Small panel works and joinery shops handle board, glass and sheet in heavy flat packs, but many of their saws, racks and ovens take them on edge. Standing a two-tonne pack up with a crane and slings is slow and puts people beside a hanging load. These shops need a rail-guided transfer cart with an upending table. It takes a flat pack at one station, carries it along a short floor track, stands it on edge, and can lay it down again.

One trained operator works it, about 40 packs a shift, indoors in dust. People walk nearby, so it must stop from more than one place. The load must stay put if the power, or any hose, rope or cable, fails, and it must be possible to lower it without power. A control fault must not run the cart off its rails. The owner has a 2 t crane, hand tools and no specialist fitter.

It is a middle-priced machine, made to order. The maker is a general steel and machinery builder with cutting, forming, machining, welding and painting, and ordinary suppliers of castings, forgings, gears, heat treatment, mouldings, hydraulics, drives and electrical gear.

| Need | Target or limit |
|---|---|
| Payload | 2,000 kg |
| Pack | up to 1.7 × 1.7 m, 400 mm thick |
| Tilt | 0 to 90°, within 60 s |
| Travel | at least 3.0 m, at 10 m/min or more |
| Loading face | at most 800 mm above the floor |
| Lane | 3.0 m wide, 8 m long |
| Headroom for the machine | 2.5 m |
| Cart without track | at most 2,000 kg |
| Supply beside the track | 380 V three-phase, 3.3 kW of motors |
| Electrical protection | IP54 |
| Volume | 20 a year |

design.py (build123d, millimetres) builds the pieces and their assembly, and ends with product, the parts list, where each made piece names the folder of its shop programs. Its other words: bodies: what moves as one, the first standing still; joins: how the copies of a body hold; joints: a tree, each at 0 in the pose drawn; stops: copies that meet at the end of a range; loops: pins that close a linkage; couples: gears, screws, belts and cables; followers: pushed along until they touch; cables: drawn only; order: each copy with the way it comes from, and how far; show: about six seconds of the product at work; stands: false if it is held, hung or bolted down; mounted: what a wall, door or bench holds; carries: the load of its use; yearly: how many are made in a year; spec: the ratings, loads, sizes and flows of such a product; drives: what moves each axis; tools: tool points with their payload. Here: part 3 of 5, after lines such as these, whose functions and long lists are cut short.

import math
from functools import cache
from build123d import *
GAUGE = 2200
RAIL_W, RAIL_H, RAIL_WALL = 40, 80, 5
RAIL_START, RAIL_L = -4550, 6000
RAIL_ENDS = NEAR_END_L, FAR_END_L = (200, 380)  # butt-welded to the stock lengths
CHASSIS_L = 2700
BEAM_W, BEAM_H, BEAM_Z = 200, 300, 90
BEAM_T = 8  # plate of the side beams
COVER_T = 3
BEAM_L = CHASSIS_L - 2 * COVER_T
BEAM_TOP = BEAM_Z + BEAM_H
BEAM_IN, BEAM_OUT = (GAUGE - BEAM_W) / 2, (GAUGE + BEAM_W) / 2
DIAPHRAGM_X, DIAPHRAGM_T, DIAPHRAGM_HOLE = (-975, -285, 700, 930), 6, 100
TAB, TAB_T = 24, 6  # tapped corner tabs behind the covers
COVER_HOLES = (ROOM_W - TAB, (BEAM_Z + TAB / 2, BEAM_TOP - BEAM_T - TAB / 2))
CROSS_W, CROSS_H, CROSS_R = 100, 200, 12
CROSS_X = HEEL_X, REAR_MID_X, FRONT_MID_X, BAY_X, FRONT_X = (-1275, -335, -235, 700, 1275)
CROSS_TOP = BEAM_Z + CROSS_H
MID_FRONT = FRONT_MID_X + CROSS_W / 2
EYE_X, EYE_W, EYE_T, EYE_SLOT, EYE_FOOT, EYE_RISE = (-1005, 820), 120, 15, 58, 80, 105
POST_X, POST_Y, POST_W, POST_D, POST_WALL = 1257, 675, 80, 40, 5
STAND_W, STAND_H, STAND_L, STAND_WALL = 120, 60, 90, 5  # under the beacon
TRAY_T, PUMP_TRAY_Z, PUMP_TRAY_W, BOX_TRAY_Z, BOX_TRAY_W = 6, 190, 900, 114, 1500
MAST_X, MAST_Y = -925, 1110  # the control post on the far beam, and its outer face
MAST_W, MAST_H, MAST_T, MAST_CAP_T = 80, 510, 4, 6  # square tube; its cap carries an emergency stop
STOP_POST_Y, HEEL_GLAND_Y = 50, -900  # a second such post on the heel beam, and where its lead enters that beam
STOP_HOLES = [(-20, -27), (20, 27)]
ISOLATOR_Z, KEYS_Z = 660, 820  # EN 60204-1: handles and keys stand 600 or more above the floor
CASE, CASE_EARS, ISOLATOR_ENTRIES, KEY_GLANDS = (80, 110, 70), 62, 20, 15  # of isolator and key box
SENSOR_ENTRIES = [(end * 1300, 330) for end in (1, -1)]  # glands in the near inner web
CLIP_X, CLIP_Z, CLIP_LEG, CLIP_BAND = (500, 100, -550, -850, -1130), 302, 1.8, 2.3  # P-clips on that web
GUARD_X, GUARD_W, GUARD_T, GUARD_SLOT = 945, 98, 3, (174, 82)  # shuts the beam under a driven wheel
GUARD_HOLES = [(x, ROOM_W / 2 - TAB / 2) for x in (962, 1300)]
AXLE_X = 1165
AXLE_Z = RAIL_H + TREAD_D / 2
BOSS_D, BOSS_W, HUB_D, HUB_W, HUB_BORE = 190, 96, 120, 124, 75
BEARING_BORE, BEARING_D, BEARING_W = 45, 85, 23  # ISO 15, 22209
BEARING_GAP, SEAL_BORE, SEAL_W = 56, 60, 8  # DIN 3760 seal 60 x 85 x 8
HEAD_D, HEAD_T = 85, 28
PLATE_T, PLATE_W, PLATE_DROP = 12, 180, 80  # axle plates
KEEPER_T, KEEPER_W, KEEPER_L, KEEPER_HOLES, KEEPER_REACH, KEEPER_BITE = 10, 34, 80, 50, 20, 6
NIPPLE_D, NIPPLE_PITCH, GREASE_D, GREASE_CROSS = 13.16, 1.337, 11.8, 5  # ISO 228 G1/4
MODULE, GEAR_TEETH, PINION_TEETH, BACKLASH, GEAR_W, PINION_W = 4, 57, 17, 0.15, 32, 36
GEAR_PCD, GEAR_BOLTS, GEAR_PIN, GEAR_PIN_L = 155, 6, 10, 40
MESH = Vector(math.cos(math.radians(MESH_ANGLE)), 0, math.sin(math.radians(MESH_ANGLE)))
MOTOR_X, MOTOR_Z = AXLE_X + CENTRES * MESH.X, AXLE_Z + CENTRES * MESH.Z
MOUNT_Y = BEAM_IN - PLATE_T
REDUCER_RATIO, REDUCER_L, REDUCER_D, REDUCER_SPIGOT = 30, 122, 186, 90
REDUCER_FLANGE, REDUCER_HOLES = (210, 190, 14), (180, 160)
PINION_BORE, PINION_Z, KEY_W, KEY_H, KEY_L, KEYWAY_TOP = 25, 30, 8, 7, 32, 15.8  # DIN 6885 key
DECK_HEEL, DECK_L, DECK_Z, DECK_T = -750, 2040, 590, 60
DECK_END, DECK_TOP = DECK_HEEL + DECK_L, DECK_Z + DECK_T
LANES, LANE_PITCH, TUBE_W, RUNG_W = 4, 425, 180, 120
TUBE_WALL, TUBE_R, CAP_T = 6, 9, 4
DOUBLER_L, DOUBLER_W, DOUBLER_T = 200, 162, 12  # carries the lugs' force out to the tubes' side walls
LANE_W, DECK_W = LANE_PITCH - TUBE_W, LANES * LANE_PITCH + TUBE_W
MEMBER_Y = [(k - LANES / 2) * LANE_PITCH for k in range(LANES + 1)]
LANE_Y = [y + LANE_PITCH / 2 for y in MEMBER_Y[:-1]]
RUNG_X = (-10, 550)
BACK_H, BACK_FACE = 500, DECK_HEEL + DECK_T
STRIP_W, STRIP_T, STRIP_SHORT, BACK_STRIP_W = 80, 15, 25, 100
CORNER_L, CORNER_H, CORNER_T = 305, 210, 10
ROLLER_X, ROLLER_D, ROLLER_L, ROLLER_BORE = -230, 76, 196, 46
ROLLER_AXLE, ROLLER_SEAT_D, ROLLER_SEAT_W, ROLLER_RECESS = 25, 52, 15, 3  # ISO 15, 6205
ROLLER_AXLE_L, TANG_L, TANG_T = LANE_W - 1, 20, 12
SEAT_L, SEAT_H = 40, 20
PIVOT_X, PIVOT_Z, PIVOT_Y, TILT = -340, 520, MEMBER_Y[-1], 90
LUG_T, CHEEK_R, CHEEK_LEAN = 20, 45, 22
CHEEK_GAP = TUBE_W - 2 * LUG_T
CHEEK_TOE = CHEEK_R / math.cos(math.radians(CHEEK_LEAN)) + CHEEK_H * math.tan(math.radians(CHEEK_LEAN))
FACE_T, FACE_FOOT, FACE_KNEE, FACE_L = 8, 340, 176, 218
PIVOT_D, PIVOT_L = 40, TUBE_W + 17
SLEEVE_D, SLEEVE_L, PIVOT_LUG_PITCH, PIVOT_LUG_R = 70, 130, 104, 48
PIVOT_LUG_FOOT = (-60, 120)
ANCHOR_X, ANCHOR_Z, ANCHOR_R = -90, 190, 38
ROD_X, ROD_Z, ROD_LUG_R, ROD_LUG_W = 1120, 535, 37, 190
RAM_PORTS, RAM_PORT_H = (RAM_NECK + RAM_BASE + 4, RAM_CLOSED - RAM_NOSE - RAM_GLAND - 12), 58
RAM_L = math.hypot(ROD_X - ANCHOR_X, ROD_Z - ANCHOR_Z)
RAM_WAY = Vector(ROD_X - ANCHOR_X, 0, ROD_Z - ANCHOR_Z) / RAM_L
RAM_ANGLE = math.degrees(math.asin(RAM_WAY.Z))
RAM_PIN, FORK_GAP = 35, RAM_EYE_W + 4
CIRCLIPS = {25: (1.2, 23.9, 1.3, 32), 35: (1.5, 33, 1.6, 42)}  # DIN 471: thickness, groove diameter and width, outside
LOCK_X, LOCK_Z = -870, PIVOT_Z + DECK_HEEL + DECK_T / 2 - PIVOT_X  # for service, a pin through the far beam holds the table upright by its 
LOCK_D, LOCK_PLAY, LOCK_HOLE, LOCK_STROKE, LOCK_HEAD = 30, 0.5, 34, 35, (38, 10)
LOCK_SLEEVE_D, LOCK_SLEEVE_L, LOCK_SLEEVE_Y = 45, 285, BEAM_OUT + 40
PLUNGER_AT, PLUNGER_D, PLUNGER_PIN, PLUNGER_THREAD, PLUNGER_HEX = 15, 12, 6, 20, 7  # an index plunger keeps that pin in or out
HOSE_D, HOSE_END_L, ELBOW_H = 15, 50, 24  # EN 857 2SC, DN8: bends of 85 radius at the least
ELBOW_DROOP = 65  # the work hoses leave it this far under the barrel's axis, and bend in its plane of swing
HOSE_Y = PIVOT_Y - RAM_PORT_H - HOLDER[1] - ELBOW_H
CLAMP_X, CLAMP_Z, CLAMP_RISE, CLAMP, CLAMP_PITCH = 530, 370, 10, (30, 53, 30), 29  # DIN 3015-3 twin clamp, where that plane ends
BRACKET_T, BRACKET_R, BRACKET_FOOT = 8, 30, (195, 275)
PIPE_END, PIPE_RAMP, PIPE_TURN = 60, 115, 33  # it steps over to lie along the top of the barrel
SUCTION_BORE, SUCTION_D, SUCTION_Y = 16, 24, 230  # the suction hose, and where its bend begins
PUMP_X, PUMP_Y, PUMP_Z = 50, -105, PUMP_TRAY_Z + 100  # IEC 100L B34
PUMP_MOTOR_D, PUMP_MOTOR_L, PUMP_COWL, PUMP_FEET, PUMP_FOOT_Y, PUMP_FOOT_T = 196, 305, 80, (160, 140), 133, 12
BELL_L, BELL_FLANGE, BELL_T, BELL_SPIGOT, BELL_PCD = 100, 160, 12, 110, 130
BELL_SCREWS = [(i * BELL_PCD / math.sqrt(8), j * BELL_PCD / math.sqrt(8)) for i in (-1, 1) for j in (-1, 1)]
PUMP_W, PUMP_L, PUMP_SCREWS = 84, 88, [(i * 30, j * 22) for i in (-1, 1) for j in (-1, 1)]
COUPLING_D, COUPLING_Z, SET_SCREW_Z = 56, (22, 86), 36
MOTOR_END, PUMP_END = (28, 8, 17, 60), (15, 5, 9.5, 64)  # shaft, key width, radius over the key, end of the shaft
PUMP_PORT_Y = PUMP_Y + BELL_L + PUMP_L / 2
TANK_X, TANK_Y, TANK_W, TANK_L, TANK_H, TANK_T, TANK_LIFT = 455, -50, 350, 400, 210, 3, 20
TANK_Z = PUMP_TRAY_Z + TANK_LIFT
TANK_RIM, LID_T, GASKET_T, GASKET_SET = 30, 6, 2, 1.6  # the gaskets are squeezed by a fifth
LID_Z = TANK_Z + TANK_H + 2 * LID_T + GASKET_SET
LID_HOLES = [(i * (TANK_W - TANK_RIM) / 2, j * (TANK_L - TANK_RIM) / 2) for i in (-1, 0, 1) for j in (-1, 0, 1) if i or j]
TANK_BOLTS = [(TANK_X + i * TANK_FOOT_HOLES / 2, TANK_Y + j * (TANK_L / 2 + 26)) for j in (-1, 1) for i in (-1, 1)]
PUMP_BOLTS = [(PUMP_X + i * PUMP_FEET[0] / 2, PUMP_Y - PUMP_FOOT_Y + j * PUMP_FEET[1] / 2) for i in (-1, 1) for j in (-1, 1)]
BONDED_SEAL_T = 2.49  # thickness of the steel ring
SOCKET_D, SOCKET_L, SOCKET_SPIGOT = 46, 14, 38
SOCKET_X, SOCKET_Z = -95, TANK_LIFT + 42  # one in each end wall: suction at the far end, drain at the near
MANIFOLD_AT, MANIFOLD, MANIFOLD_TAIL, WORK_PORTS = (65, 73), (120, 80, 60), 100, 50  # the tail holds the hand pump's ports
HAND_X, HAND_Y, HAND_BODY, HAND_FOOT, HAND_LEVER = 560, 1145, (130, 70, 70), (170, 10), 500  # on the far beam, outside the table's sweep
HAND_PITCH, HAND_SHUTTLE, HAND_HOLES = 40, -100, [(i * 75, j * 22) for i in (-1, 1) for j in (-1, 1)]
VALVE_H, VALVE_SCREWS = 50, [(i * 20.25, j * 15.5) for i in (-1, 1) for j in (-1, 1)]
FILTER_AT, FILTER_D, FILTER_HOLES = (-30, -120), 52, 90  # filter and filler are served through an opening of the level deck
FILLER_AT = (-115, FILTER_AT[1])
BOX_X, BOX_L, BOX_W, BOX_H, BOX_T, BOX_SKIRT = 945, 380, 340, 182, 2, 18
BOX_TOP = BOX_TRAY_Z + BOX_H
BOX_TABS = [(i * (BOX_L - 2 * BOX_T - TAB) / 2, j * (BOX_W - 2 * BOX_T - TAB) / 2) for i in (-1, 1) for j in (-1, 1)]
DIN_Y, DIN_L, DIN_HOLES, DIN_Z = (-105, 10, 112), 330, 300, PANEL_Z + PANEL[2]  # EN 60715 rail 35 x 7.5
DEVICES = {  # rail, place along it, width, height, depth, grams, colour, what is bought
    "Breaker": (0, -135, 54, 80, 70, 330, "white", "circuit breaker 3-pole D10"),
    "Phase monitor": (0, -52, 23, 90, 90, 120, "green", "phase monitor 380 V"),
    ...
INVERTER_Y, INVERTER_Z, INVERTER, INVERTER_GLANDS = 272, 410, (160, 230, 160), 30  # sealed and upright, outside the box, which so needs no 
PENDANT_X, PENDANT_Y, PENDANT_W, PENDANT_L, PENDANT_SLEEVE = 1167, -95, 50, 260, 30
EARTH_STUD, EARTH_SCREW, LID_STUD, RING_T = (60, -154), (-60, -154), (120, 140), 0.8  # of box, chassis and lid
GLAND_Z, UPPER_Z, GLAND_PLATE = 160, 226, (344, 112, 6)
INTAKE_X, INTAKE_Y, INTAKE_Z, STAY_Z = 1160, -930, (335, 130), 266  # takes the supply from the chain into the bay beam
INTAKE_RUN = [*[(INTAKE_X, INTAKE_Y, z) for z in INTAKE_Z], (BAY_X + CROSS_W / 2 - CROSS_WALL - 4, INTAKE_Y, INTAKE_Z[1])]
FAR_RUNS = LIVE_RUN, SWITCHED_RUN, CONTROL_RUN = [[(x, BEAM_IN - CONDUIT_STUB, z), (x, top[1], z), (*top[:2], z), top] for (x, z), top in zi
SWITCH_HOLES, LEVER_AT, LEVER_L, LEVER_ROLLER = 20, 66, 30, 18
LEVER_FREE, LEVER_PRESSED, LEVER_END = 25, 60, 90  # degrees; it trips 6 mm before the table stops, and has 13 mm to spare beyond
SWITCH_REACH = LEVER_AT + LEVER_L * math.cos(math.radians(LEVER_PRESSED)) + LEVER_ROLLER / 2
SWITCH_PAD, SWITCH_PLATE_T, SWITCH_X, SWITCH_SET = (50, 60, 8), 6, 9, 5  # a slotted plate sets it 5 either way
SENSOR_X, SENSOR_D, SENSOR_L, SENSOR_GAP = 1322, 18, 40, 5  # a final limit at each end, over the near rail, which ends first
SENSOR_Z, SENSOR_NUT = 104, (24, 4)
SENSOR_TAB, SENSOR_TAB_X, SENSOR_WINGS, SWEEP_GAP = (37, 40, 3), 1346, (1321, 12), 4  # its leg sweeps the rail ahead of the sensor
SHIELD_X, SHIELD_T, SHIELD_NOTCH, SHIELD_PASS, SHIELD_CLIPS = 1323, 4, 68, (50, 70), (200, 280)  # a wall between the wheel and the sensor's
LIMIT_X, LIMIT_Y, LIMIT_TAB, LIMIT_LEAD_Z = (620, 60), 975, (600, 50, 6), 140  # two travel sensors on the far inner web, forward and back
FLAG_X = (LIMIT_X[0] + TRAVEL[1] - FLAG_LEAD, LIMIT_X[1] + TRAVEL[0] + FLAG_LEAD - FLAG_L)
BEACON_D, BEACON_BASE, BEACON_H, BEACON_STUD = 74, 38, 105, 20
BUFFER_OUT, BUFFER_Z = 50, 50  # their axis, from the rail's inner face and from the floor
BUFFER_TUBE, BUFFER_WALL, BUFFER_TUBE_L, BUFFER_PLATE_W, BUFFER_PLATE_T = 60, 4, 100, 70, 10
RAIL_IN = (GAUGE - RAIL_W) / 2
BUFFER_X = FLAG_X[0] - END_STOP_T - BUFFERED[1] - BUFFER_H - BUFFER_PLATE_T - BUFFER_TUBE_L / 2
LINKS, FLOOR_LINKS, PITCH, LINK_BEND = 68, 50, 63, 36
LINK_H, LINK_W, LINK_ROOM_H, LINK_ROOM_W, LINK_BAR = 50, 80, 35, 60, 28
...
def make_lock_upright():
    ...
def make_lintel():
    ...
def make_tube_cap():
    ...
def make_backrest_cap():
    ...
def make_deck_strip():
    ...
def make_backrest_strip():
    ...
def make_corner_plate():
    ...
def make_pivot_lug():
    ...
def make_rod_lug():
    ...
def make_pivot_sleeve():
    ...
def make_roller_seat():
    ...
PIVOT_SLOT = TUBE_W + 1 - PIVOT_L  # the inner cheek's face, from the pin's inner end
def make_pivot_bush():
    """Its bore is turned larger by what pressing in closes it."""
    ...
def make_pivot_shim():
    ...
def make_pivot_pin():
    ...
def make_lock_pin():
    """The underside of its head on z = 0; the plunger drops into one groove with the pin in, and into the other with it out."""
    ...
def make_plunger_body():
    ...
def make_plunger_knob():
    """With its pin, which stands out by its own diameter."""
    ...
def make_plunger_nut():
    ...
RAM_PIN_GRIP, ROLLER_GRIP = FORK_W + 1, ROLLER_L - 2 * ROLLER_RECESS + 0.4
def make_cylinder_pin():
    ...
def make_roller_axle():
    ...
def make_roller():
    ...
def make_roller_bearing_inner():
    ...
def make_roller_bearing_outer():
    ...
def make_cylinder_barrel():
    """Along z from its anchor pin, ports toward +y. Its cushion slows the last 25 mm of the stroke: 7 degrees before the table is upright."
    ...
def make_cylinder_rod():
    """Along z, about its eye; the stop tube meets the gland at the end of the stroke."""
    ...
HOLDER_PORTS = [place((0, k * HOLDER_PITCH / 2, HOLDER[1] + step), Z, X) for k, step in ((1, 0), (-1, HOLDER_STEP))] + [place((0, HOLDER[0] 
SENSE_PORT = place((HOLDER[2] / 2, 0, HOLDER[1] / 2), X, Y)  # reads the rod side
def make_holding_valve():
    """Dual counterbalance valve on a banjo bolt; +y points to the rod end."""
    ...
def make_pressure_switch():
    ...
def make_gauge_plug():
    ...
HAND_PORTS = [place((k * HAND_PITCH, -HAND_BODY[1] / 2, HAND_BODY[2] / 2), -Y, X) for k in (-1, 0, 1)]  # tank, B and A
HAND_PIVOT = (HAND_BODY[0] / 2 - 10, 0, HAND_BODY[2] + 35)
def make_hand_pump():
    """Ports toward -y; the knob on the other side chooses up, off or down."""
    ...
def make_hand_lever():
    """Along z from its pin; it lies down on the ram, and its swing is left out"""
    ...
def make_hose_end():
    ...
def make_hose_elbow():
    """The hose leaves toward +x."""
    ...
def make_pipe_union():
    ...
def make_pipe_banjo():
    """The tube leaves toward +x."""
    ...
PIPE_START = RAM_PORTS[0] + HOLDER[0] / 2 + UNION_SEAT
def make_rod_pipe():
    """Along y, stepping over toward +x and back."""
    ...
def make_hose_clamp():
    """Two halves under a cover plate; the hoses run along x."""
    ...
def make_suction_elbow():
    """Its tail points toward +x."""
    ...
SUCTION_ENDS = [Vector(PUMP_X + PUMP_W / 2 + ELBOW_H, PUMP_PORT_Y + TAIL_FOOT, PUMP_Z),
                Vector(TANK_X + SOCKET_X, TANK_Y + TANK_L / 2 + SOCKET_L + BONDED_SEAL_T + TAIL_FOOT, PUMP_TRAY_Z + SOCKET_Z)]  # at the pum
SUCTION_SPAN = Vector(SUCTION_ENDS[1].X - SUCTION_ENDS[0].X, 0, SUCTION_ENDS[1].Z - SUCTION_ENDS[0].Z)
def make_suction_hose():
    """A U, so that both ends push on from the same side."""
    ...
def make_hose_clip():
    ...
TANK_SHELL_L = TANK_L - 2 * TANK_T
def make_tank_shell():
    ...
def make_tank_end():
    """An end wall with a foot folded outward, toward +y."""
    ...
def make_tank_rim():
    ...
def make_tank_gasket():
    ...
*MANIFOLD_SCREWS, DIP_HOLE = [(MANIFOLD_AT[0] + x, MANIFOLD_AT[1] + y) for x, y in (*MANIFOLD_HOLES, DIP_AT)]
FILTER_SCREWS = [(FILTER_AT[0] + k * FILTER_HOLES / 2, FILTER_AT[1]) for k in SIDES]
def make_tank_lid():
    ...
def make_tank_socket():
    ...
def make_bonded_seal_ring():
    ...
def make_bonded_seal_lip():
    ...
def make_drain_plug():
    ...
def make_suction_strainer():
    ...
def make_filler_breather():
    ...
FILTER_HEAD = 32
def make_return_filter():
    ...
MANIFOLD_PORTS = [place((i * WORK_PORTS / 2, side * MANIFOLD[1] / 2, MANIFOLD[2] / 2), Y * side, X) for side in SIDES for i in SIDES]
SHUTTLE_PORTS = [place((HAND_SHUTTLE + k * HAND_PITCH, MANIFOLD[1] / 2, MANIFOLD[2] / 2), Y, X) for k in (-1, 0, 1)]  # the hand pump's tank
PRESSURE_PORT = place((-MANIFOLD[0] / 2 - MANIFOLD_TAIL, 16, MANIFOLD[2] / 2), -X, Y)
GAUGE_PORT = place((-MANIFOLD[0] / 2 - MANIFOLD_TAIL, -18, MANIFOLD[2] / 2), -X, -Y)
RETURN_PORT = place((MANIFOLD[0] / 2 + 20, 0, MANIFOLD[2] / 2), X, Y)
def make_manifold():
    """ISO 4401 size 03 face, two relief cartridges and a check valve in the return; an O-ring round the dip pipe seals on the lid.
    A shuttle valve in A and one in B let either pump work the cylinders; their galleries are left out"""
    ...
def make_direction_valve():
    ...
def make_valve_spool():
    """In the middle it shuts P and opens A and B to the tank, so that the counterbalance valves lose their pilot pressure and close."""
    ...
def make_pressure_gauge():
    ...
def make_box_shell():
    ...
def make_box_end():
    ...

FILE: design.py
def make_isolator_handle():
    face = CASE[2]
    with BuildPart() as handle:
        disc(54, face, face + 6)
        block(12, 52, face + 6, face + 22)
        with Locations(place((0, -16, face + 14), X)):
            disc(8, -6, 6, CUT)  # for a padlock
    return handle.part


def make_pendant():
    """Standing on its foot, keys toward +y."""
    with BuildPart() as pendant:
        with BuildSketch():
            RectangleRounded(PENDANT_W, PENDANT_W, 8)
        extrude(amount=PENDANT_L)
        fillet(pendant.edges().group_by(Axis.Z)[0] + pendant.edges().group_by(Axis.Z)[-1], 4)
        with Locations((0, 0, PENDANT_L)):
            Cone(12, 7, PENDANT_SLEEVE, align=(Align.CENTER, Align.CENTER, Align.MIN))
    return pendant.part


def make_pendant_key():
    with BuildPart() as key:
        disc(18, 0, 5)
        fillet(rims(key, 18, 5), 2)
    return key.part


def make_pendant_stop():
    with BuildPart() as button:
        disc(22, 0, 12)
        disc(32, 12, 22)
        fillet(rims(button, 32, 22), 5)
    return button.part


def make_rail_sensor():
    """Its face on z = 0."""
    with BuildPart() as sensor:
        disc(SENSOR_D, 0, SENSOR_L)
    return sensor.part


def make_travel_sensor():
    return make_rail_sensor()


def make_sensor_nut():
    flats, height = SENSOR_NUT
    with BuildPart() as body:
        hexagon(flats, 0, height)
        disc(SENSOR_D, 0, height, CUT)
    return body.part


STOP_TERMINALS = 30  # from its back


def stop_case(z0, z1, hollow):
    with BuildSketch(Plane.XY.offset(z0)) as outline:
        RectangleRounded(68, 68, 6)
    extrude(outline.sketch, z1 - z0)
    block(63, 63, *hollow, mode=CUT)


def make_stop_base():
    """Its back is cut out for the gland in the cap."""
    with BuildPart() as base:
        stop_case(0, 27, (2.5, 27))
        block(25, 25, 0, 3, mode=CUT)
        with Locations(*STOP_HOLES):
            disc(CLEAR[4], 0, 3, CUT)
    return base.part


def make_stop_lid():
    with BuildPart() as lid:
        stop_case(27, 53, (27, 50.5))
        block(40, 40, STOP_TERMINALS, 51)  # contact blocks
        with Locations((0, 0, 53)):
            add(ring(58, 64, 40))  # guard ring
        block(68, 30, 68, 93, mode=CUT)
    return lid.part


def make_stop_button():
    with BuildPart() as button:
        disc(40, 73, 92)
        fillet(rims(button, 40, 92), 8)
        disc(29.5, 53, 73)
    return button.part


def p_clip(d):
    """The cable runs along y."""
    axis, reach = clip_axis(d), clip_reach(d)
    with BuildPart() as clip:
        block(reach + 6, 12, 0, CLIP_LEG, x=reach / 2 + 3)
        with Locations(place((0, 0, axis), Y)):
            disc(2 * axis - 0.2, -6, 6)
            disc(d, -6, 6, CUT)
        with Locations((reach, 0)):
            disc(5.3, 0, CLIP_LEG, CUT)
    return clip.part


def make_cable_clip():
    return p_clip(6)


def make_sensor_clip():
    return p_clip(5)


def make_lead_clip():
    return p_clip(10)


def make_supply_clip():
    return p_clip(13)


def make_line_clip():
    return p_clip(HOSE_D)


RING_WIRE = (15, 0, 2)


def make_ring_terminal():
    with BuildPart() as terminal:
        disc(12, 0, RING_T)
        block(11, 3.4, 0, RING_T, x=5.5)
        disc(6.4, 0, RING_T, CUT)
        with Locations(place(RING_WIRE, -X)):
            disc(4, 0, 4.8)
            disc(2.4, 0, 4.8, CUT)
    return terminal.part


def make_earth_stud():
    with BuildPart() as pin:
        disc(6, 0, 12)
    return pin.part


def make_beacon_base():
    with BuildPart() as base:
        disc(BEACON_D, 0, BEACON_BASE)
        chamfer(rims(base, BEACON_D, 0), 3)
        disc(10, -BEACON_STUD, 0)
        with Locations(place((0, -BEACON_D / 2, BEACON_BASE / 2), Y)):
            disc(14, 0, 5, CUT)  # sounder
        disc(30, BEACON_BASE, BEACON_BASE + 30)  # lamp
    return base.part


def make_beacon_lens():
    with BuildPart() as lens:
        with BuildSketch(Plane.XZ):
            Ellipse(BEACON_D / 2, BEACON_H - BEACON_BASE)
            Ellipse(BEACON_D / 2 - 2, BEACON_H - BEACON_BASE - 2, mode=CUT)
            Rectangle(BEACON_D, BEACON_H, align=Align.MIN, mode=Mode.INTERSECT)
        revolve(axis=Axis.Z)
    return lens.part


# ================================================================ drag chain
LINK_SPLIT = (LINK_W + LINK_ROOM_W) / 4  # where the inner and outer cheeks overlap


def chain_cheeks(x, outer):
    """Two round cheeks about a pivot; the other link's pair has room beside them."""
    inside, outside = (LINK_SPLIT, LINK_W / 2) if outer else (LINK_ROOM_W / 2, LINK_SPLIT - 0.3)
    for side in SIDES:
        with Locations(place((x, 0, 0), Y * side)):
            disc(LINK_H + 0.6, *((0, inside) if outer else (outside, LINK_W)), CUT)
            disc(LINK_H, inside, outside)
            disc(CHAIN_PIN + (0 if outer else 0.3), 0, LINK_W, CUT)
            if outer:
                disc(CHAIN_CAP, outside - 1.5, outside, CUT)


def chain_body(start, end, bar_x, bar):
    """Side walls and cross bars; their ends on the +z side are cut back so that the chain bends one way."""
    back, half = LINK_H / 2 * math.tan(math.radians(LINK_BEND / 2 + 1)), LINK_H / 2
    with BuildSketch(Plane.XZ) as side:
        Polygon((start + 0.5, -half), (end - 0.5, -half), (end - 0.5, 0), (end - back, half), (start + back, half), (start + 0.5, 0), align=None)
    extrude(side.sketch, LINK_W / 2, both=True)
    block(4 * PITCH, LINK_ROOM_W, -LINK_H, LINK_H, mode=CUT)
    for k in SIDES:
        block(bar, LINK_ROOM_W, k * LINK_ROOM_H / 2, k * half, x=bar_x)


def make_chain_link():
    with BuildPart() as link:
        chain_body(0, PITCH, PITCH / 2, LINK_BAR)
        chain_cheeks(0, False)
        chain_cheeks(PITCH, True)
    return link.part


def make_chain_cap():
    with BuildPart() as cap:
        disc(CHAIN_CAP, -1.5, 0.5)
        disc(CHAIN_PIN, (LINK_ROOM_W - LINK_W) / 2, -1.5)
        disc(7, -1, 0.5, CUT)
    return cap.part


def chain_tail(way):
    """The square free end of an end link, drilled for the screws of its block."""
    for side in SIDES:
        block(GRIP_L, (LINK_W - LINK_ROOM_W) / 2, -LINK_H / 2, LINK_H / 2, x=way * (CHAIN_END_L - GRIP_L / 2), y=side * LINK_SPLIT)
    with Locations(*[place((way * x, 0, k * GRIP_SCREWS), Y) for x in (GRIP_X, GRIP_X - GRIP_L) for k in SIDES]):
        disc(CLEAR[4], -LINK_W, LINK_W, CUT)


def grip_block():
    """Two halves that the side screws draw onto the cable, which runs along x; they are drawn as one"""
    block(GRIP_L, LINK_ROOM_W, -LINK_ROOM_H / 2, LINK_ROOM_H / 2)
    with Locations(*GRIP_HOLES):
        disc(4, -14, 0, CUT)


GRIP_HOLES = [place((0, side * LINK_ROOM_W / 2, k * GRIP_SCREWS), Y * side) for side in SIDES for k in SIDES]


def make_cable_grip():
    with BuildPart() as grip:
        grip_block()
        with Locations(place((0, 0, 0), X)):
            disc(13, -GRIP_L, GRIP_L, CUT)
    return grip.part


def make_supply_inlet():
    """The same block with five pins in a keyed shroud toward -x, for the site's lead."""
    with BuildPart() as inlet:
        grip_block()
        with Locations(place((0, 0, 0), -X, Z)):
            disc(13, -GRIP_L, 0, CUT)
            disc(32, 0, 40)
            disc(27, 22, 40, CUT)
            block(3, 4, 22, 40, x=13)
            with PolarLocations(8, 5, 36):
                disc(3, 22, 34)
    return inlet.part


def make_chain_anchor():
    with BuildPart() as anchor:
        chain_body(-CHAIN_END_L, 0, -28, 20)
        chain_tail(-1)
        block(CHAIN_END_L - 20, LINK_ROOM_W, -LINK_H / 2, -LINK_ROOM_H / 2, x=-CHAIN_END_L / 2 - 9)
        chain_cheeks(0, True)
        with Locations(*[(30 - CHAIN_END_L, k * CHAIN_HOLES / 2) for k in SIDES]):
            disc(CLEAR[6], -LINK_H, 0, CUT)  # floor anchors
    return anchor.part


def make_chain_bracket():
    with BuildPart() as bracket:
        chain_body(0, CHAIN_END_L, CHAIN_SCREW, 36)
        chain_tail(1)
        chain_cheeks(0, False)
        with Locations(*[(CHAIN_SCREW, k * CHAIN_HOLES / 2) for k in SIDES]):
            disc(6, -LINK_H, 0, CUT)  # threaded inserts
    return bracket.part


OUTRIGGER_RAMP = OUTRIGGER_SET / math.tan(math.radians(OUTRIGGER_CRANK))
OUTRIGGER_RUN = [(0, 0), (OUTRIGGER_FOOT, 0), (OUTRIGGER_FOOT + OUTRIGGER_RAMP, OUTRIGGER_SET), (OUTRIGGER_L, OUTRIGGER_SET)]


def make_chain_outrigger():
    """A cranked strip, its foot on z = 0."""
    with BuildPart() as outrigger:
        with BuildLine(Plane.XZ) as path:
            FilletPolyline(*[(x, z + OUTRIGGER_T / 2) for x, z in OUTRIGGER_RUN], radius=OUTRIGGER_BEND + OUTRIGGER_T / 2)
        with BuildSketch(Plane.YZ):
            Rectangle(OUTRIGGER_H, OUTRIGGER_T, align=(Align.CENTER, Align.MIN))
        sweep(path=path.line)
        with Locations(*OUTRIGGER_HOLES):
            disc(CLEAR[8], 0, OUTRIGGER_T, CUT)
    return outrigger.part


def make_chain_saddle():
    section = channel(SADDLE_W, SADDLE_H, SADDLE_T, SADDLE_T)
    with BuildPart() as saddle:
        extrude(section, SADDLE_L / 2, both=True)
    return saddle.part


def headings(on_floor, upper, low, high):
    """Each link's direction when so many lie on the floor: a tight bend, then an upper run, curved so that it rises to the cart."""
    for _ in range(40):
        curve = (low + high) / 2
        angles = [min(LINK_BEND * max(0, k + 1 - on_floor), upper(k, curve)) for k in range(LINKS)]
        if sum(PITCH * math.sin(math.radians(a)) for a in angles) > BEAM_TOP - LINK_H:
            high = curve
        else:
            low = curve
    return angles


def cambered(k, slope):
    """A short upper run stands in its camber."""
    return 180 - slope * (1 - 0.6 * (k - FLOOR_LINKS - 4) / (LINKS - FLOOR_LINKS - 5))


def sagging(on_floor):
    """A longer one sags between bend and saddle, and its weight lays the held links straight."""
    camber, free = max(0, 1 - (FLOOR_LINKS - on_floor) / 2), LINKS - HELD_LINKS
    held = [HELD_HEADING + camber * (angle - HELD_HEADING) for angle in HEADINGS[free:]]
    return headings(on_floor, lambda k, curve: held[0] - curve * (free - k) if k < free else held[k - free], -1, 1)


def heading(angle):
    return Vector(math.cos(math.radians(angle)), 0, math.sin(math.radians(angle)))


def chain_pivots(angles):
    pivots = [Vector(CHAIN_X, CHAIN_Y, LINK_H / 2)]
    for angle in angles:
        pivots.append(pivots[-1] + heading(angle) * PITCH)
    return pivots


HEADINGS = headings(FLOOR_LINKS, cambered, 0, 40)
HELD_HEADING = sum(HEADINGS[-HELD_LINKS:]) / HELD_LINKS
PIVOTS = chain_pivots(HEADINGS)
CHAIN_SCREW = PIVOTS[-1].X - ANGLE_SCREW_X


# ================================================================ standard parts
@cache
def hex_bolt(d, length):
    flats, head, _ = HEXAGONS[d]
    with BuildPart() as bolt:
        hexagon(flats, 0, head)
        disc(d, -length, 0)
    return bolt.part


@cache
def nut(d):
    flats, _, height = HEXAGONS[d]
    with BuildPart() as body:
        hexagon(flats, 0, height)
        disc(d, 0, height, CUT)
    return body.part


@cache
def lock_nut(d):
    flats, _, height = HEXAGONS[d]
    with BuildPart() as body:
        add(nut(d))
        with Locations((0, 0, height)):
            add(ring(d, flats - 1, 3))
    return body.part


@cache
def socket_screw(d, length):
    head, key = {4: (7, 3), 5: (8.5, 4), 6: (10, 5), 8: (13, 6), 10: (16, 8), 12: (18, 10)}[d]
    with BuildPart() as screw:
        disc(head, 0, d)
        disc(d, -length, 0)
        hexagon(key, d / 2, d, CUT)
    return screw.part


@cache
def pan_screw(d, length):
    head, height = {4: (8, 3.1), 5: (9.5, 3.7), 6: (12, 4.6)}[d]
    with BuildPart() as screw:
        disc(head, 0, height)
        fillet(rims(screw, head, height), height / 2)
        disc(d, -length, 0)
        with PolarLocations(0, 2, angular_range=180):
            block(d, d / 6, height / 2, height, mode=CUT)
    return screw.part


@cache
def circlip(d):
    thickness, groove, _, outside = CIRCLIPS[d]
    with BuildPart() as clip:
        disc(outside, 0, thickness)
        disc(groove, 0, thickness, CUT)
        block(outside, 3, 0, thickness, x=-outside / 2, mode=CUT)
    return clip.part


def make_set_screw():
    with BuildPart() as screw:
        disc(6, -10, 0)
        hexagon(3, -3.5, 0, CUT)
    return screw.part


def make_spring_pin():
    return ring(6, GEAR_PIN, GEAR_PIN_L, 0.5)


def make_grease_nipple():
    with BuildPart() as nipple:
        hexagon(14, 0, 4)
        disc(NIPPLE_D, -6.5, 0)
        disc(5, 4, 8)
        with Locations((0, 0, 9)):
            Sphere(3.25)
        disc(2, -6.5, 13, CUT)
    return nipple.part


# ================================================================ places
TRACKS = [place((RAIL_START, side * GAUGE / 2, RAIL_H / 2), X, Y) for side in SIDES]
BUFFERS = [place((BUFFER_X + end * (BUFFER_TUBE_L / 2 + BUFFER_PLATE_T), side * (RAIL_IN - BUFFER_OUT), BUFFER_Z), X * end, Y * end) for end, side in CORNERS]
CROSS_AT = {x: place((x, BEAM_IN, BEAM_Z + CROSS_H / 2), -Y, X) for x in CROSS_X}
UPRIGHT_AT = [place((DECK_HEEL + DECK_T / 2, y, DECK_TOP), Z, Y) for y in MEMBER_Y]
WHEEL_AT = [place((end * AXLE_X, side * GAUGE / 2, AXLE_Z), Y * -side, MESH) for end, side in CORNERS]  # +z points inboard
WHEEL_HALVES = [wheel * Rot(turn, 0, 0) for wheel in WHEEL_AT for turn in (0, 180)]
AXLE_AT = [place((end * AXLE_X, side * (BEAM_OUT + PLATE_T), AXLE_Z), Y * side, X * end) for end, side in CORNERS]
REDUCERS = [place((MOTOR_X, side * MOUNT_Y, MOTOR_Z), Y * side, X) for side in SIDES]
OUTPUTS = [place((MOTOR_X, side * MOUNT_Y, MOTOR_Z), Y * side, MESH) for side in SIDES]
MOTORS = [place((MOTOR_X, side * (MOUNT_Y - REDUCER_L), MOTOR_Z), Y * side, x) for side, x in zip(SIDES, (X, Z * -1))]
PIN_AT = [place((PIVOT_X, side * (PIVOT_Y + TUBE_W / 2 + 1 - PIVOT_L), PIVOT_Z), Y * -side, -Z) for side in SIDES]
KEEPERS = [axle * Pos(KEEPER_AT + KEEPER_W / 2, 0, AXLE_SLOT) * Rot(180, 0, 0) for axle in AXLE_AT] + [pin * Pos(PIVOT_KEEPER_AT + KEEPER_W / 2, 0, PIVOT_SLOT) for pin in PIN_AT]
BARRELS = [place((ANCHOR_X, side * PIVOT_Y, ANCHOR_Z), RAM_WAY, (Y * -side).cross(RAM_WAY)) for side in SIDES]  # +y points inboard
HOLDERS = [barrel * place((0, RAM_PORT_H, RAM_PORTS[0]), Y, -X) for barrel in BARRELS]
ROD_PORTS = [barrel * place((0, RAM_PORT_H, RAM_PORTS[1]), Y, -Z) for barrel in BARRELS]
ROD_PIPES = [barrel * Pos(0, RAM_PORT_H + ELBOW_H, PIPE_START) * Rot(90, side * (90 - PIPE_TURN) - 90, 0) for barrel, side in zip(BARRELS, SIDES)]
CLAMPS = [place((CLAMP_X, side * (HOSE_Y + CLAMP[2] / 2), CLAMP_Z), Y * -side, heading(CLAMP_RISE)) for side in SIDES]
RAM_PINS = [place((x, side * PIVOT_Y, z), Y, X) for x, z in ((ANCHOR_X, ANCHOR_Z), (ROD_X, ROD_Z)) for side in SIDES]
ROLLERS = [place((ROLLER_X, y, DECK_TOP), Y, Z) for y in LANE_Y]
ROLLER_ENDS = [roller * Rot(turn, 0, 0) for roller in ROLLERS for turn in (0, 180)]
SEATS = [(ROLLER_X, y + k * (LANE_W - TANG_L) / 2) for y in LANE_Y for k in SIDES]
PUMP_AT = place((PUMP_X, PUMP_Y, PUMP_Z), Y, -X)
PUMP_OUTLET, PUMP_INLET = (place((PUMP_X + k * PUMP_W / 2, PUMP_PORT_Y, PUMP_Z), X * k, way) for k, way in zip(SIDES, (Z, Y)))

SUCTION_AT = place(Vector(SUCTION_ENDS[0].X, SUCTION_Y, SUCTION_ENDS[0].Z) + SUCTION_SPAN / 2, SUCTION_SPAN.cross(Y), SUCTION_SPAN)
LID_AT = Pos(TANK_X, TANK_Y, LID_Z)
MANIFOLD_ON = LID_AT * Pos(*MANIFOLD_AT)
SPOOL_AT = MANIFOLD_ON * place((0, 0, MANIFOLD[2] + VALVE_H / 2), X)
FILTER_PORT = LID_AT * Pos(*FILTER_AT) * place((0, -FILTER_HEAD, MANIFOLD[2] / 2), -Y, X)
TANK_ENDS = [place((TANK_X, TANK_Y + side * TANK_SHELL_L / 2, PUMP_TRAY_Z), Z, X * side) for side in SIDES]
SOCKET_AT = [end * place((SOCKET_X, TANK_T, SOCKET_Z), Y, X) for end in TANK_ENDS] + [LID_AT * Pos(*FILLER_AT)]  # drain, suction, filler
SEAL_AT = [socket * Pos(0, 0, SOCKET_L) for socket in SOCKET_AT]
ON_SEALS = [seal * Pos(0, 0, BONDED_SEAL_T) for seal in SEAL_AT]
HAND_AT = Pos(HAND_X, HAND_Y, BEAM_TOP)
HOSE_ENDS = [MANIFOLD_ON * mouth for mouth in (*MANIFOLD_PORTS, PRESSURE_PORT)] + [FILTER_PORT] + [MANIFOLD_ON * mouth for mouth in SHUTTLE_PORTS] + [HAND_AT * mouth for mouth in HAND_PORTS]
HOSE_ELBOWS = [place((holder * mouth).position, Y * -side, heading(RAM_ANGLE - ELBOW_DROOP)) for holder, side in zip(HOLDERS, SIDES) for mouth in HOLDER_PORTS[:2]]
HOSE_ELBOWS += [PUMP_OUTLET, MANIFOLD_ON * RETURN_PORT * Rot(0, 0, 180)]
SWITCH_PADS = [place((POST_X, POST_Y - POST_W / 2, DECK_Z - SWITCH_REACH), -Y, X), place((PIVOT_X + PIVOT_Z - DECK_Z + SWITCH_REACH, MEMBER_Y[3], CROSS_TOP), Z, Y)]
SWITCH_PLATES = [pad * Pos(0, 0, SWITCH_PAD[2]) for pad in SWITCH_PADS]
SWITCHES = [plate * Pos(SWITCH_X, 0, SWITCH_PLATE_T) for plate in SWITCH_PLATES]
LEVERS = [switch * Pos(0, LEVER_AT) * Rot(0, 0, angle) for switch, angle in zip(SWITCHES, (LEVER_PRESSED, LEVER_FREE))]  # the deck presses the first
INVERTER_AT = place((MID_FRONT + TRAY_T, INVERTER_Y, INVERTER_Z), X, Y)
ISOLATOR_AT, KEYS_AT = (place((MAST_X, MAST_Y, z), Y, X) for z in (ISOLATOR_Z, KEYS_Z))
MASTS = [Pos(MAST_X, MAST_Y - MAST_W / 2, BEAM_TOP), Pos(HEEL_X, STOP_POST_Y, CROSS_TOP)]
STOPS = [mast * Pos(0, 0, MAST_H + MAST_CAP_T) for mast in MASTS]
LOCK_AT = place((LOCK_X, LOCK_SLEEVE_Y, LOCK_Z), -Y, Z)
PLUNGER_ON = LOCK_AT * place((LOCK_D / 2 + PLUNGER_THREAD + 0.5, 0, PLUNGER_AT), X)
PENDANT_AT = Pos(PENDANT_X, PENDANT_Y, BOX_TRAY_Z)
SENSORS = [Pos(end * SENSOR_X, -GAUGE / 2, RAIL_H + SENSOR_GAP) for end in (1, -1)]
LIMITS = [Pos(x, LIMIT_Y, STAND_H + SENSOR_GAP) for x in LIMIT_X]
SENSOR_NUTS = [Pos(sensor.position.X, sensor.position.Y, tab + z) * Rot(0, 0, 90) for sensors, tab, thickness in ((SENSORS, SENSOR_Z, SENSOR_TAB[2]), (LIMITS, BEAM_Z, LIMIT_TAB[2])) for sensor in sensors for z in (thickness, -SENSOR_NUT[1])]
FRAME_GLANDS = [*[place((x, -BEAM_IN, z), Y, Z) for x, z in SENSOR_ENTRIES], Pos(HEEL_X, HEEL_GLAND_Y, CROSS_TOP), *STOPS, *[KEYS_AT * Pos(k * KEY_GLANDS, 0) for k in SIDES]]
CONDUIT_GLANDS = [place(run[0], Vector(run[0]) - Vector(run[1])) for run in (INTAKE_RUN, SWITCHED_RUN, CONTROL_RUN)]
CONDUIT_BUSHES = [place(end, Vector(end) - Vector(corner)) for end, corner in (LIVE_RUN[:2], CONTROL_RUN[:-3:-1], INTAKE_RUN[:-3:-1])] + [Pos(HEEL_X, STOP_POST_Y, CROSS_TOP)]
CLIPS = [(d, place((x, side * BEAM_IN, z), Y * -side, Z * way)) for side, clips in zip(SIDES, (NEAR_CLIPS, FAR_CLIPS)) for d, x, z, way in clips]
CLIPS += [(d, place((x, y, z), Z, across * way)) for z, across, clips in ((PUMP_TRAY_Z, Y, PUMP_TRAY_CLIPS), (PUMP_TRAY_Z, X, HAND_CLIPS), (BOX_TRAY_Z, X, BOX_TRAY_CLIPS), (CROSS_TOP, X, BAY_CLIPS)) for d, x, y, way in clips]
CLIPS += [(5, place((end * (SHIELD_X + SHIELD_T), -GAUGE / 2, z), X * end, Y)) for end in SIDES for z in SHIELD_CLIPS]
GRIPS = [Pos(PIVOTS[0] - X * GRIP_X), Pos(PIVOTS[-1] - X * GRIP_X)]
OUTRIGGER_AT = place((OUTRIGGER_X, -BEAM_OUT, OUTRIGGER_Z), -Y, X)
SADDLE_AT = place(PIVOTS[-1], -heading(HELD_HEADING), Y) * Pos(0, -LINK_H / 2 - SADDLE_T, (HELD_LINKS - 0.5) * PITCH)
GUARDS = [place((0, side * GAUGE / 2, BEAM_Z - GUARD_T * (k > 0)), Z * k, X) for side in SIDES for k in SIDES]
GUARD_SCREWS = [(x, side * GAUGE / 2 + k * y) for x, y in GUARD_HOLES for side in SIDES for k in SIDES]
DOUBLERS = [place((MID_FRONT, side * PIVOT_Y, BEAM_Z + CROSS_H / 2), X, Y) for side in SIDES] + [Pos(PIVOT_X + sum(PIVOT_LUG_FOOT) / 2, side * PIVOT_Y, DECK_Z - DOUBLER_T) for side in SIDES]
COVER_SCREWS = [(end, side * GAUGE / 2 + k * COVER_HOLES[0] / 2, z) for end, side in CORNERS for k in SIDES for z in COVER_HOLES[1]]
GLAND_Y = BOX_W / 2 + GLAND_PLATE[2]
BOX_LID_AT = place((BOX_X, 0, BOX_TOP + GASKET_SET + BOX_T), -Z, X)
EARTHS = [Pos(BOX_X, 0, BOX_TRAY_Z) * Pos(EARTH_STUD) * Rot(0, 0, 180), BOX_LID_AT * Pos(LID_STUD) * Rot(0, 0, 180), Pos(BOX_X, 0, BOX_TRAY_Z) * Pos(EARTH_SCREW)]
BEACON_AT = Pos(FRONT_X, 0, CROSS_TOP + STAND_H)
LEAN = heading(CHEEK_LEAN)  # square to the stands' sloping faces


def device_at(name):
    return Pos(BOX_X + DEVICES[name][1], DIN_Y[DEVICES[name][0]], DIN_Z)


def spread(shape, places):
    return [where * shape for where in places]


if __name__ == "__main__":
    assembly = Compound(children=[
        *spread(make_rail(), [track * Pos(0, 0, end) for track, end in zip(TRACKS, RAIL_ENDS)]),  # Rail
        TRACKS[0] * make_near_rail_end(),  # Near rail end-1
        TRACKS[1] * make_far_rail_end(),  # Far rail end-1
        *spread(make_limit_flag(), [place((x, (GAUGE - RAIL_W - STAND_W) / 2, STAND_H / 2), X, Y) for x in FLAG_X]),  # Limit flag
        lengthwise(0, BEAM_T / 2 - BEAM_OUT, WEB_Z, BEAM_T) * make_outer_web(),  # Outer web-1
        lengthwise(0, BEAM_OUT - BEAM_T / 2, WEB_Z, BEAM_T) * make_far_outer_web(),  # Far outer web-1
        lengthwise(0, -BEAM_IN - BEAM_T / 2, WEB_Z, BEAM_T) * make_near_inner_web(),  # Near inner web-1
        lengthwise(0, BEAM_IN + BEAM_T / 2, WEB_Z, BEAM_T) * make_far_inner_web(),  # Far inner web-1
        Pos(0, -GAUGE / 2, BEAM_TOP - BEAM_T) * make_top_plate(),  # Top plate-1
        Pos(0, GAUGE / 2, BEAM_TOP - BEAM_T) * make_far_top_plate(),  # Far top plate-1
        *spread(make_bottom_plate(), [Pos(0, side * GAUGE / 2, BEAM_Z) for side in SIDES]),  # Bottom plate
        *spread(make_diaphragm(), [crosswise(x, side * GAUGE / 2, BEAM_Z + BEAM_H / 2, DIAPHRAGM_T) * Rot(0, 0, 90 - 90 * side) for side in SIDES for x in DIAPHRAGM_X]),  # Diaphragm
        *spread(make_screw_tab(), [crosswise(end * (BEAM_L - TAB_T) / 2, y, z, TAB_T) for end, y, z in COVER_SCREWS] + [Pos(BOX_X + x, y, BOX_TOP - TAB_T) for x, y in BOX_TABS]),  # Screw tab
        *spread(make_screw_tab(), [Pos(x, y, BEAM_Z) for x, y in GUARD_SCREWS[4:]]),  # Screw tab
        *spread(make_end_cover(), [crosswise(end * (BEAM_L + COVER_T) / 2, side * GAUGE / 2, BEAM_Z + BEAM_H / 2, COVER_T) for end, side in CORNERS]),  # End cover
        *spread(pan_screw(6, 12), [place((end * CHASSIS_L / 2, y, z), X * end) for end, y, z in COVER_SCREWS]),  # Cover screw
        *spread(make_cross_beam(), [CROSS_AT[x] for x in (REAR_MID_X, FRONT_MID_X, FRONT_X)]),  # Cross beam
        CROSS_AT[HEEL_X] * make_heel_beam(),  # Heel beam-1
        CROSS_AT[BAY_X] * make_bay_beam(),  # Bay beam-1
        *spread(make_axle_plate(), [lengthwise(end * AXLE_X, side * (BEAM_OUT + PLATE_T / 2), AXLE_Z, PLATE_T) for end, side in CORNERS]),  # Axle plate
        *spread(make_drive_pad(), [lengthwise(AXLE_X, side * (BEAM_IN - PLATE_T / 2), AXLE_Z, PLATE_T) for side in SIDES]),  # Drive pad
        *spread(make_idler_pad(), [lengthwise(-AXLE_X, side * (BEAM_IN - PLATE_T / 2), AXLE_Z, PLATE_T) * Rot(0, 0, 180) for side in SIDES]),  # Idler pad
        *spread(make_lifting_eye(), [lengthwise(x, side * (BEAM_IN - EYE_T / 2), BEAM_TOP, EYE_T) for side in SIDES for x in EYE_X]),  # Lifting eye
        *spread(make_post(), [Pos(POST_X, side * POST_Y, CROSS_TOP) for side in SIDES]),  # Post
        *spread(make_pad_plate(), [Pos(POST_X, side * POST_Y, CROSS_TOP + POST_L) for side in SIDES]),  # Pad plate
        place((FRONT_X - STAND_L / 2, 0, CROSS_TOP + STAND_H / 2), X, Y) * make_beacon_stand(),  # Beacon stand-1
        *spread(make_outer_cheek(), [lengthwise(PIVOT_X, side * (PIVOT_Y + (CHEEK_GAP + LUG_T) / 2), PIVOT_Z, LUG_T) for side in SIDES]),  # Outer cheek
        *spread(make_inner_cheek(), [lengthwise(PIVOT_X, side * (PIVOT_Y - (CHEEK_GAP + LUG_T) / 2), PIVOT_Z, LUG_T) for side in SIDES]),  # Inner cheek
        *spread(make_face_plate(), [place(Vector(PIVOT_X + CHEEK_TOE, side * DECK_W / 2, CROSS_TOP) + LEAN * FACE_T * (side > 0), LEAN * -side, Y * -side) for side in SIDES]),  # Face plate
        *spread(make_doubler(), DOUBLERS),  # Doubler
        *spread(make_anchor_lug(), [place((ANCHOR_X, side * PIVOT_Y + k * (FORK_GAP + LUG_T) / 2 + LUG_T / 2, ANCHOR_Z), -Y, -Z) for side in SIDES for k in SIDES]),  # Anchor lug
        Pos(PUMP_TRAY_X, 0, PUMP_TRAY_Z - TRAY_T) * make_pump_tray(),  # Pump tray-1
        Pos(BOX_TRAY_X, 0, BOX_TRAY_Z - TRAY_T) * make_box_tray(),  # Box tray-1
        *spread(make_switch_pad(), SWITCH_PADS),  # Switch pad
        MASTS[0] * make_control_post(),  # Control post-1
        MASTS[1] * make_stop_post(),  # Stop post-1
        *spread(make_stop_cap(), [mast * Pos(0, 0, MAST_H) for mast in MASTS]),  # Stop cap
        Pos(INTAKE_RUN[0]) * make_intake_conduit(),  # Intake conduit-1
        Pos(INTAKE_X, INTAKE_Y, STAY_Z) * make_conduit_stay(),  # Conduit stay-1
        Pos(LIVE_RUN[0]) * make_live_conduit(),  # Live conduit-1
        Pos(SWITCHED_RUN[0]) * make_switched_conduit(),  # Switched conduit-1
        Pos(CONTROL_RUN[0]) * make_control_conduit(),  # Control conduit-1
        LOCK_AT * make_lock_sleeve(),  # Lock sleeve-1
        place((MID_FRONT, INVERTER_Y, PUMP_TRAY_Z + INVERTER_PLATE_H / 2), X, Y) * make_inverter_plate(),  # Inverter plate-1
        PENDANT_AT * make_pendant_socket(),  # Pendant socket-1
        *spread(make_hose_bracket(), [lengthwise(CLAMP_X, side * (HOSE_Y + (CLAMP[2] + BRACKET_T) / 2), CLAMP_Z, BRACKET_T) for side in SIDES]),  # Hose bracket
        *spread(pan_screw(6, 12), [Pos(x, GAUGE / 2 + y, BEAM_TOP) for x, y in TOP_TAPS]),  # Blanking screw

        *spread(make_drive_wheel(), WHEEL_AT[:2]),  # Drive wheel
        *spread(make_idler_wheel(), WHEEL_AT[2:]),  # Idler wheel
        *spread(make_wheel_bearing_inner(), [half * Pos(0, 0, BEARING_GAP / 2) for half in WHEEL_HALVES]),  # Wheel bearing inner
        *spread(make_wheel_bearing_outer(), [half * Pos(0, 0, BEARING_GAP / 2) for half in WHEEL_HALVES]),  # Wheel bearing outer
        *spread(make_wheel_seal(), [half * Pos(0, 0, HUB_W / 2 - SEAL_W) for half in WHEEL_HALVES]),  # Wheel seal
        *spread(make_wheel_spacer(), [half * Pos(0, 0, BEARING_GAP / 2 + BEARING_W) for half in WHEEL_HALVES]),  # Wheel spacer
        *spread(make_bearing_spacer(), [half * Pos(0, 0, -BEARING_GAP / 2) for half in WHEEL_HALVES[1::2]]),  # Bearing spacer
        *spread(make_wheel_axle(), AXLE_AT),  # Wheel axle
        *spread(make_keeper_plate(), KEEPERS),  # Keeper plate
        *spread(socket_screw(10, 20), [keeper * Pos(KEEPER_REACH - KEEPER_W / 2, k * KEEPER_HOLES / 2, KEEPER_T) for keeper in KEEPERS for k in SIDES]),  # Keeper screw
        *spread(make_grease_nipple(), [axle * Pos(0, 0, HEAD_T) for axle in AXLE_AT] + PIN_AT),  # Grease nipple
        *spread(make_wheel_gear(), [wheel * Pos(0, 0, BOSS_W / 2) for wheel in WHEEL_AT[:2]]),  # Wheel gear
        *spread(hex_bolt(10, 50), [wheel * Pos(x, y, BOSS_W / 2 + GEAR_W) for wheel in WHEEL_AT[:2] for x, y in GEAR_BOLT_AT]),  # Gear bolt
        *spread(make_spring_pin(), [wheel * Pos(x, y, (BOSS_W - GEAR_PIN_L) / 2) for wheel in WHEEL_AT[:2] for x, y in GEAR_PIN_AT]),  # Gear pin
        *spread(make_pinion(), [output * Pos(0, 0, PINION_Z) for output in OUTPUTS]),  # Pinion
        *spread(make_pinion_key(), [output * KEY_AT for output in OUTPUTS]),  # Pinion key
        *spread(circlip(PINION_BORE), [output * Pos(0, 0, PINION_Z + PINION_W + 0.05) for output in OUTPUTS]),  # Pinion circlip
        *spread(make_reducer_case(), REDUCERS),  # Reducer case
        *spread(make_reducer_output(), OUTPUTS),  # Reducer output
        *spread(make_travel_motor(), MOTORS),  # Travel motor
        *spread(make_travel_rotor(), MOTORS),  # Travel rotor
        *spread(make_travel_brake(), MOTORS),  # Travel brake
        *spread(make_travel_cowl(), MOTORS),  # Travel cowl
        *spread(socket_screw(12, 30), [place((AXLE_X + x, side * (MOUNT_Y - REDUCER_FLANGE[2]), AXLE_Z + z), Y * -side) for side in SIDES for x, z in REDUCER_SCREWS]),  # Reducer screw

        *spread(make_end_tube(), [place((x, END_TUBE_L / 2, DECK_Z + DECK_T / 2), -Y, X) for x in (DECK_HEEL + TUBE_W / 2, DECK_END - TUBE_W / 2)]),  # End tube
        *spread(make_long_tube(), [place((DECK_HEEL + TUBE_W, y, DECK_Z + DECK_T / 2), X, Y) for y in MEMBER_Y]),  # Long tube
        *spread(make_rung(), [place((x, y + LANE_W / 2, DECK_Z + DECK_T / 2), -Y, X) for y in LANE_Y for x in RUNG_X]),  # Rung
        *spread(make_tube_cap(), [lengthwise(x, side * (DECK_W - CAP_T) / 2, DECK_Z + DECK_T / 2, CAP_T) for x in (DECK_HEEL + TUBE_W / 2, DECK_END - TUBE_W / 2) for side in SIDES]),  # Tube cap
        *spread(make_upright(), UPRIGHT_AT[:-1]),  # Upright
        UPRIGHT_AT[-1] * make_lock_upright(),  # Lock upright-1
        *spread(make_lintel(), [place((DECK_HEEL + DECK_T / 2, y - LANE_W / 2, DECK_TOP + UPRIGHT_L - TUBE_W / 2), Y, Z) for y in LANE_Y]),  # Lintel
        place((DECK_HEEL + DECK_T / 2, 0, DECK_TOP + UPRIGHT_L), Z, Y) * make_backrest_cap(),  # Backrest cap-1
        *spread(make_backrest_strip(), [place((BACK_FACE + STRIP_T / 2, y, DECK_TOP), Z, Y) for y in MEMBER_Y]),  # Backrest strip
        *spread(make_deck_strip(), [place((BACK_FACE + STRIP_T, y, DECK_TOP + STRIP_T / 2), X, Y) for y in MEMBER_Y]),  # Deck strip
        *spread(make_corner_plate(), [lengthwise(DECK_HEEL, side * (DECK_W + CORNER_T) / 2, DECK_Z, CORNER_T) for side in SIDES]),  # Corner plate

        *spread(make_pivot_lug(), [lengthwise(PIVOT_X, side * PIVOT_Y + k * PIVOT_LUG_PITCH / 2, PIVOT_Z, LUG_T) for side in SIDES for k in SIDES]),  # Pivot lug
        *spread(make_rod_doubler(), [Pos(ROD_X, side * PIVOT_Y, DECK_Z - DOUBLER_T) for side in SIDES]),  # Rod doubler
        *spread(make_rod_lug(), [lengthwise(ROD_X, side * PIVOT_Y + k * (FORK_GAP + LUG_T) / 2, ROD_Z, LUG_T) for side in SIDES for k in SIDES]),  # Rod lug
        *spread(make_pivot_sleeve(), [lengthwise(PIVOT_X, side * PIVOT_Y, PIVOT_Z, SLEEVE_L) for side in SIDES]),  # Pivot sleeve
        *spread(make_pivot_bush(), [place((PIVOT_X, side * PIVOT_Y + k * SLEEVE_L / 2, PIVOT_Z), Y * k) for side in SIDES for k in SIDES]),  # Pivot bush
        *spread(make_pivot_shim(), [place((PIVOT_X, side * PIVOT_Y + k * CHEEK_GAP / 2, PIVOT_Z), Y * -k) for side in SIDES for k in SIDES]),  # Pivot shim
        *spread(make_pivot_pin(), PIN_AT),  # Pivot pin
        LOCK_AT * place((0, 0, -LOCK_STROKE), -Z) * make_lock_pin(),  # Lock pin-1
        PLUNGER_ON * make_plunger_body(),  # Plunger body-1
        PLUNGER_ON * make_plunger_knob(),  # Plunger knob-1
        LOCK_AT * place((LOCK_SLEEVE_D / 2, 0, PLUNGER_AT), X) * make_plunger_nut(),  # Plunger nut-1
        *spread(make_roller_seat(), [Pos(x, y, DECK_TOP - TANG_T / 2 - SEAT_H) for x, y in SEATS]),  # Roller seat
        *spread(make_roller(), ROLLERS),  # Roller
        *spread(make_roller_axle(), ROLLERS),  # Roller axle
        *spread(make_roller_bearing_inner(), [end * Pos(0, 0, ROLLER_L / 2 - ROLLER_RECESS - ROLLER_SEAT_W) for end in ROLLER_ENDS]),  # Roller bearing inner
        *spread(make_roller_bearing_outer(), [end * Pos(0, 0, ROLLER_L / 2 - ROLLER_RECESS - ROLLER_SEAT_W) for end in ROLLER_ENDS]),  # Roller bearing outer
        *spread(circlip(ROLLER_AXLE), [end * Pos(0, 0, ROLLER_GRIP / 2 + 0.05) for end in ROLLER_ENDS]),  # Roller circlip
        *spread(socket_screw(8, 25), [Pos(x, y, DECK_TOP + TANG_T / 2) for x, y in SEATS]),  # Roller screw

        *spread(make_cylinder_barrel(), BARRELS),  # Cylinder barrel
        *spread(make_cylinder_rod(), [barrel * Pos(0, 0, RAM_L) for barrel in BARRELS]),  # Cylinder rod
        *spread(make_cylinder_pin(), RAM_PINS),  # Cylinder pin
        *spread(circlip(RAM_PIN), [pin * Rot(turn, 0, 0) * Pos(0, 0, RAM_PIN_GRIP / 2 + 0.05) for pin in RAM_PINS for turn in (0, 180)]),  # Pin circlip
        *spread(make_holding_valve(), HOLDERS),  # Holding valve
        HOLDERS[0] * SENSE_PORT * make_gauge_plug(),  # Gauge plug-1
        HOLDERS[1] * SENSE_PORT * make_pressure_switch(),  # Pressure switch-1
        *spread(make_pipe_union(), [holder * HOLDER_PORTS[2] for holder in HOLDERS]),  # Pipe union
        *spread(make_rod_pipe(), ROD_PIPES),  # Rod pipe
        *spread(make_pipe_banjo(), ROD_PORTS),  # Pipe banjo
        *spread(make_hose_clamp(), CLAMPS),  # Hose clamp
        *spread(socket_screw(8, 40), [clamp * Pos(0, 0, CLAMP[2] + 2) for clamp in CLAMPS]),  # Clamp screw
        *spread(make_hose_end(), HOSE_ENDS),  # Hose end
        *spread(make_hose_elbow(), HOSE_ELBOWS),  # Hose elbow
        PUMP_AT * make_pump_motor(),  # Pump motor-1
        PUMP_AT * make_pump_cowl(),  # Pump cowl-1
        PUMP_AT * make_pump_rotor(),  # Pump rotor-1
        PUMP_AT * make_bell_housing(),  # Bell housing-1
        PUMP_AT * make_pump_coupling(),  # Pump coupling-1
        PUMP_AT * make_pump_shaft(),  # Pump shaft-1
        PUMP_AT * make_gear_pump(),  # Gear pump-1
        PUMP_AT * place((MOTOR_END[2] + 10, 0, SET_SCREW_Z), X) * make_set_screw(),  # Set screw-1
        *spread(socket_screw(8, 25), [PUMP_AT * Pos(x, y, BELL_T) for x, y in BELL_SCREWS]),  # Bell screw
        *spread(socket_screw(8, 100), [PUMP_AT * Pos(x, y, BELL_L + PUMP_L) for x, y in PUMP_SCREWS]),  # Pump screw
        *spread(hex_bolt(10, 35), [place((x, y, PUMP_TRAY_Z - TRAY_T), -Z) for x, y in PUMP_BOLTS]),  # Motor bolt
        *spread(hex_bolt(10, 25), [place((x, y, PUMP_TRAY_Z - TRAY_T), -Z) for x, y in TANK_BOLTS]),  # Tank bolt
        *spread(lock_nut(10), [Pos(x, y, PUMP_TRAY_Z + foot) for points, foot in ((PUMP_BOLTS, PUMP_FOOT_T), (TANK_BOLTS, TANK_T)) for x, y in points]),  # Lock nut
        Pos(TANK_X, TANK_Y, TANK_Z) * make_tank_shell(),  # Tank shell-1
        *spread(make_tank_end(), TANK_ENDS),  # Tank end
        Pos(TANK_X, TANK_Y, TANK_Z + TANK_H) * make_tank_rim(),  # Tank rim-1
        Pos(TANK_X, TANK_Y, TANK_Z + TANK_H + LID_T) * make_tank_gasket(),  # Tank gasket-1
        LID_AT * Pos(0, 0, -LID_T) * make_tank_lid(),  # Tank lid-1
        *spread(socket_screw(6, 16), [LID_AT * Pos(x, y) for x, y in LID_HOLES]),  # Tank screw
        *spread(make_tank_socket(), SOCKET_AT),  # Tank socket
        *spread(make_bonded_seal_ring(), SEAL_AT),  # Port seal
        *spread(make_bonded_seal_lip(), SEAL_AT),  # Port seal lip
        ON_SEALS[0] * make_drain_plug(),  # Drain plug-1
        ON_SEALS[1] * make_suction_strainer(),  # Suction strainer-1
        ON_SEALS[2] * make_filler_breather(),  # Filler breather-1
        PUMP_INLET * make_suction_elbow(),  # Suction elbow-1
        SUCTION_AT * make_suction_hose(),  # Suction hose-1
        *spread(make_hose_clip(), [place(end + Y * 8, Y, Z) for end in SUCTION_ENDS]),  # Hose clip
        LID_AT * Pos(*FILTER_AT) * make_return_filter(),  # Return filter-1
        *spread(socket_screw(6, 16), [LID_AT * Pos(x, y, 6) for x, y in FILTER_SCREWS]),  # Tank screw
        MANIFOLD_ON * make_manifold(),  # Manifold-1
        MANIFOLD_ON * Pos(0, 0, MANIFOLD[2]) * make_direction_valve(),  # Direction valve-1
        SPOOL_AT * make_valve_spool(),  # Valve spool-1
        *spread(socket_screw(5, 60), [MANIFOLD_ON * Pos(x, y, MANIFOLD[2] + VALVE_H) for x, y in VALVE_SCREWS]),  # Valve screw
        MANIFOLD_ON * GAUGE_PORT * make_pressure_gauge(),  # Pressure gauge-1
        *spread(socket_screw(6, 70), [LID_AT * Pos(x, y, MANIFOLD[2]) for x, y in MANIFOLD_SCREWS]),  # Manifold screw
        HAND_AT * make_hand_pump(),  # Hand pump-1
        HAND_AT * place(HAND_PIVOT, -X, Y) * make_hand_lever(),  # Hand lever-1
        *spread(socket_screw(8, 20), [HAND_AT * Pos(x, y, HAND_FOOT[1]) for x, y in HAND_HOLES]),  # Hand pump screw

        Pos(BOX_X, 0, BOX_TRAY_Z) * make_box_shell(),  # Box shell-1
        *spread(make_box_end(), [crosswise(BOX_X + end * (BOX_L - BOX_T) / 2, 0, BOX_TRAY_Z, BOX_T) for end in SIDES]),  # Box end
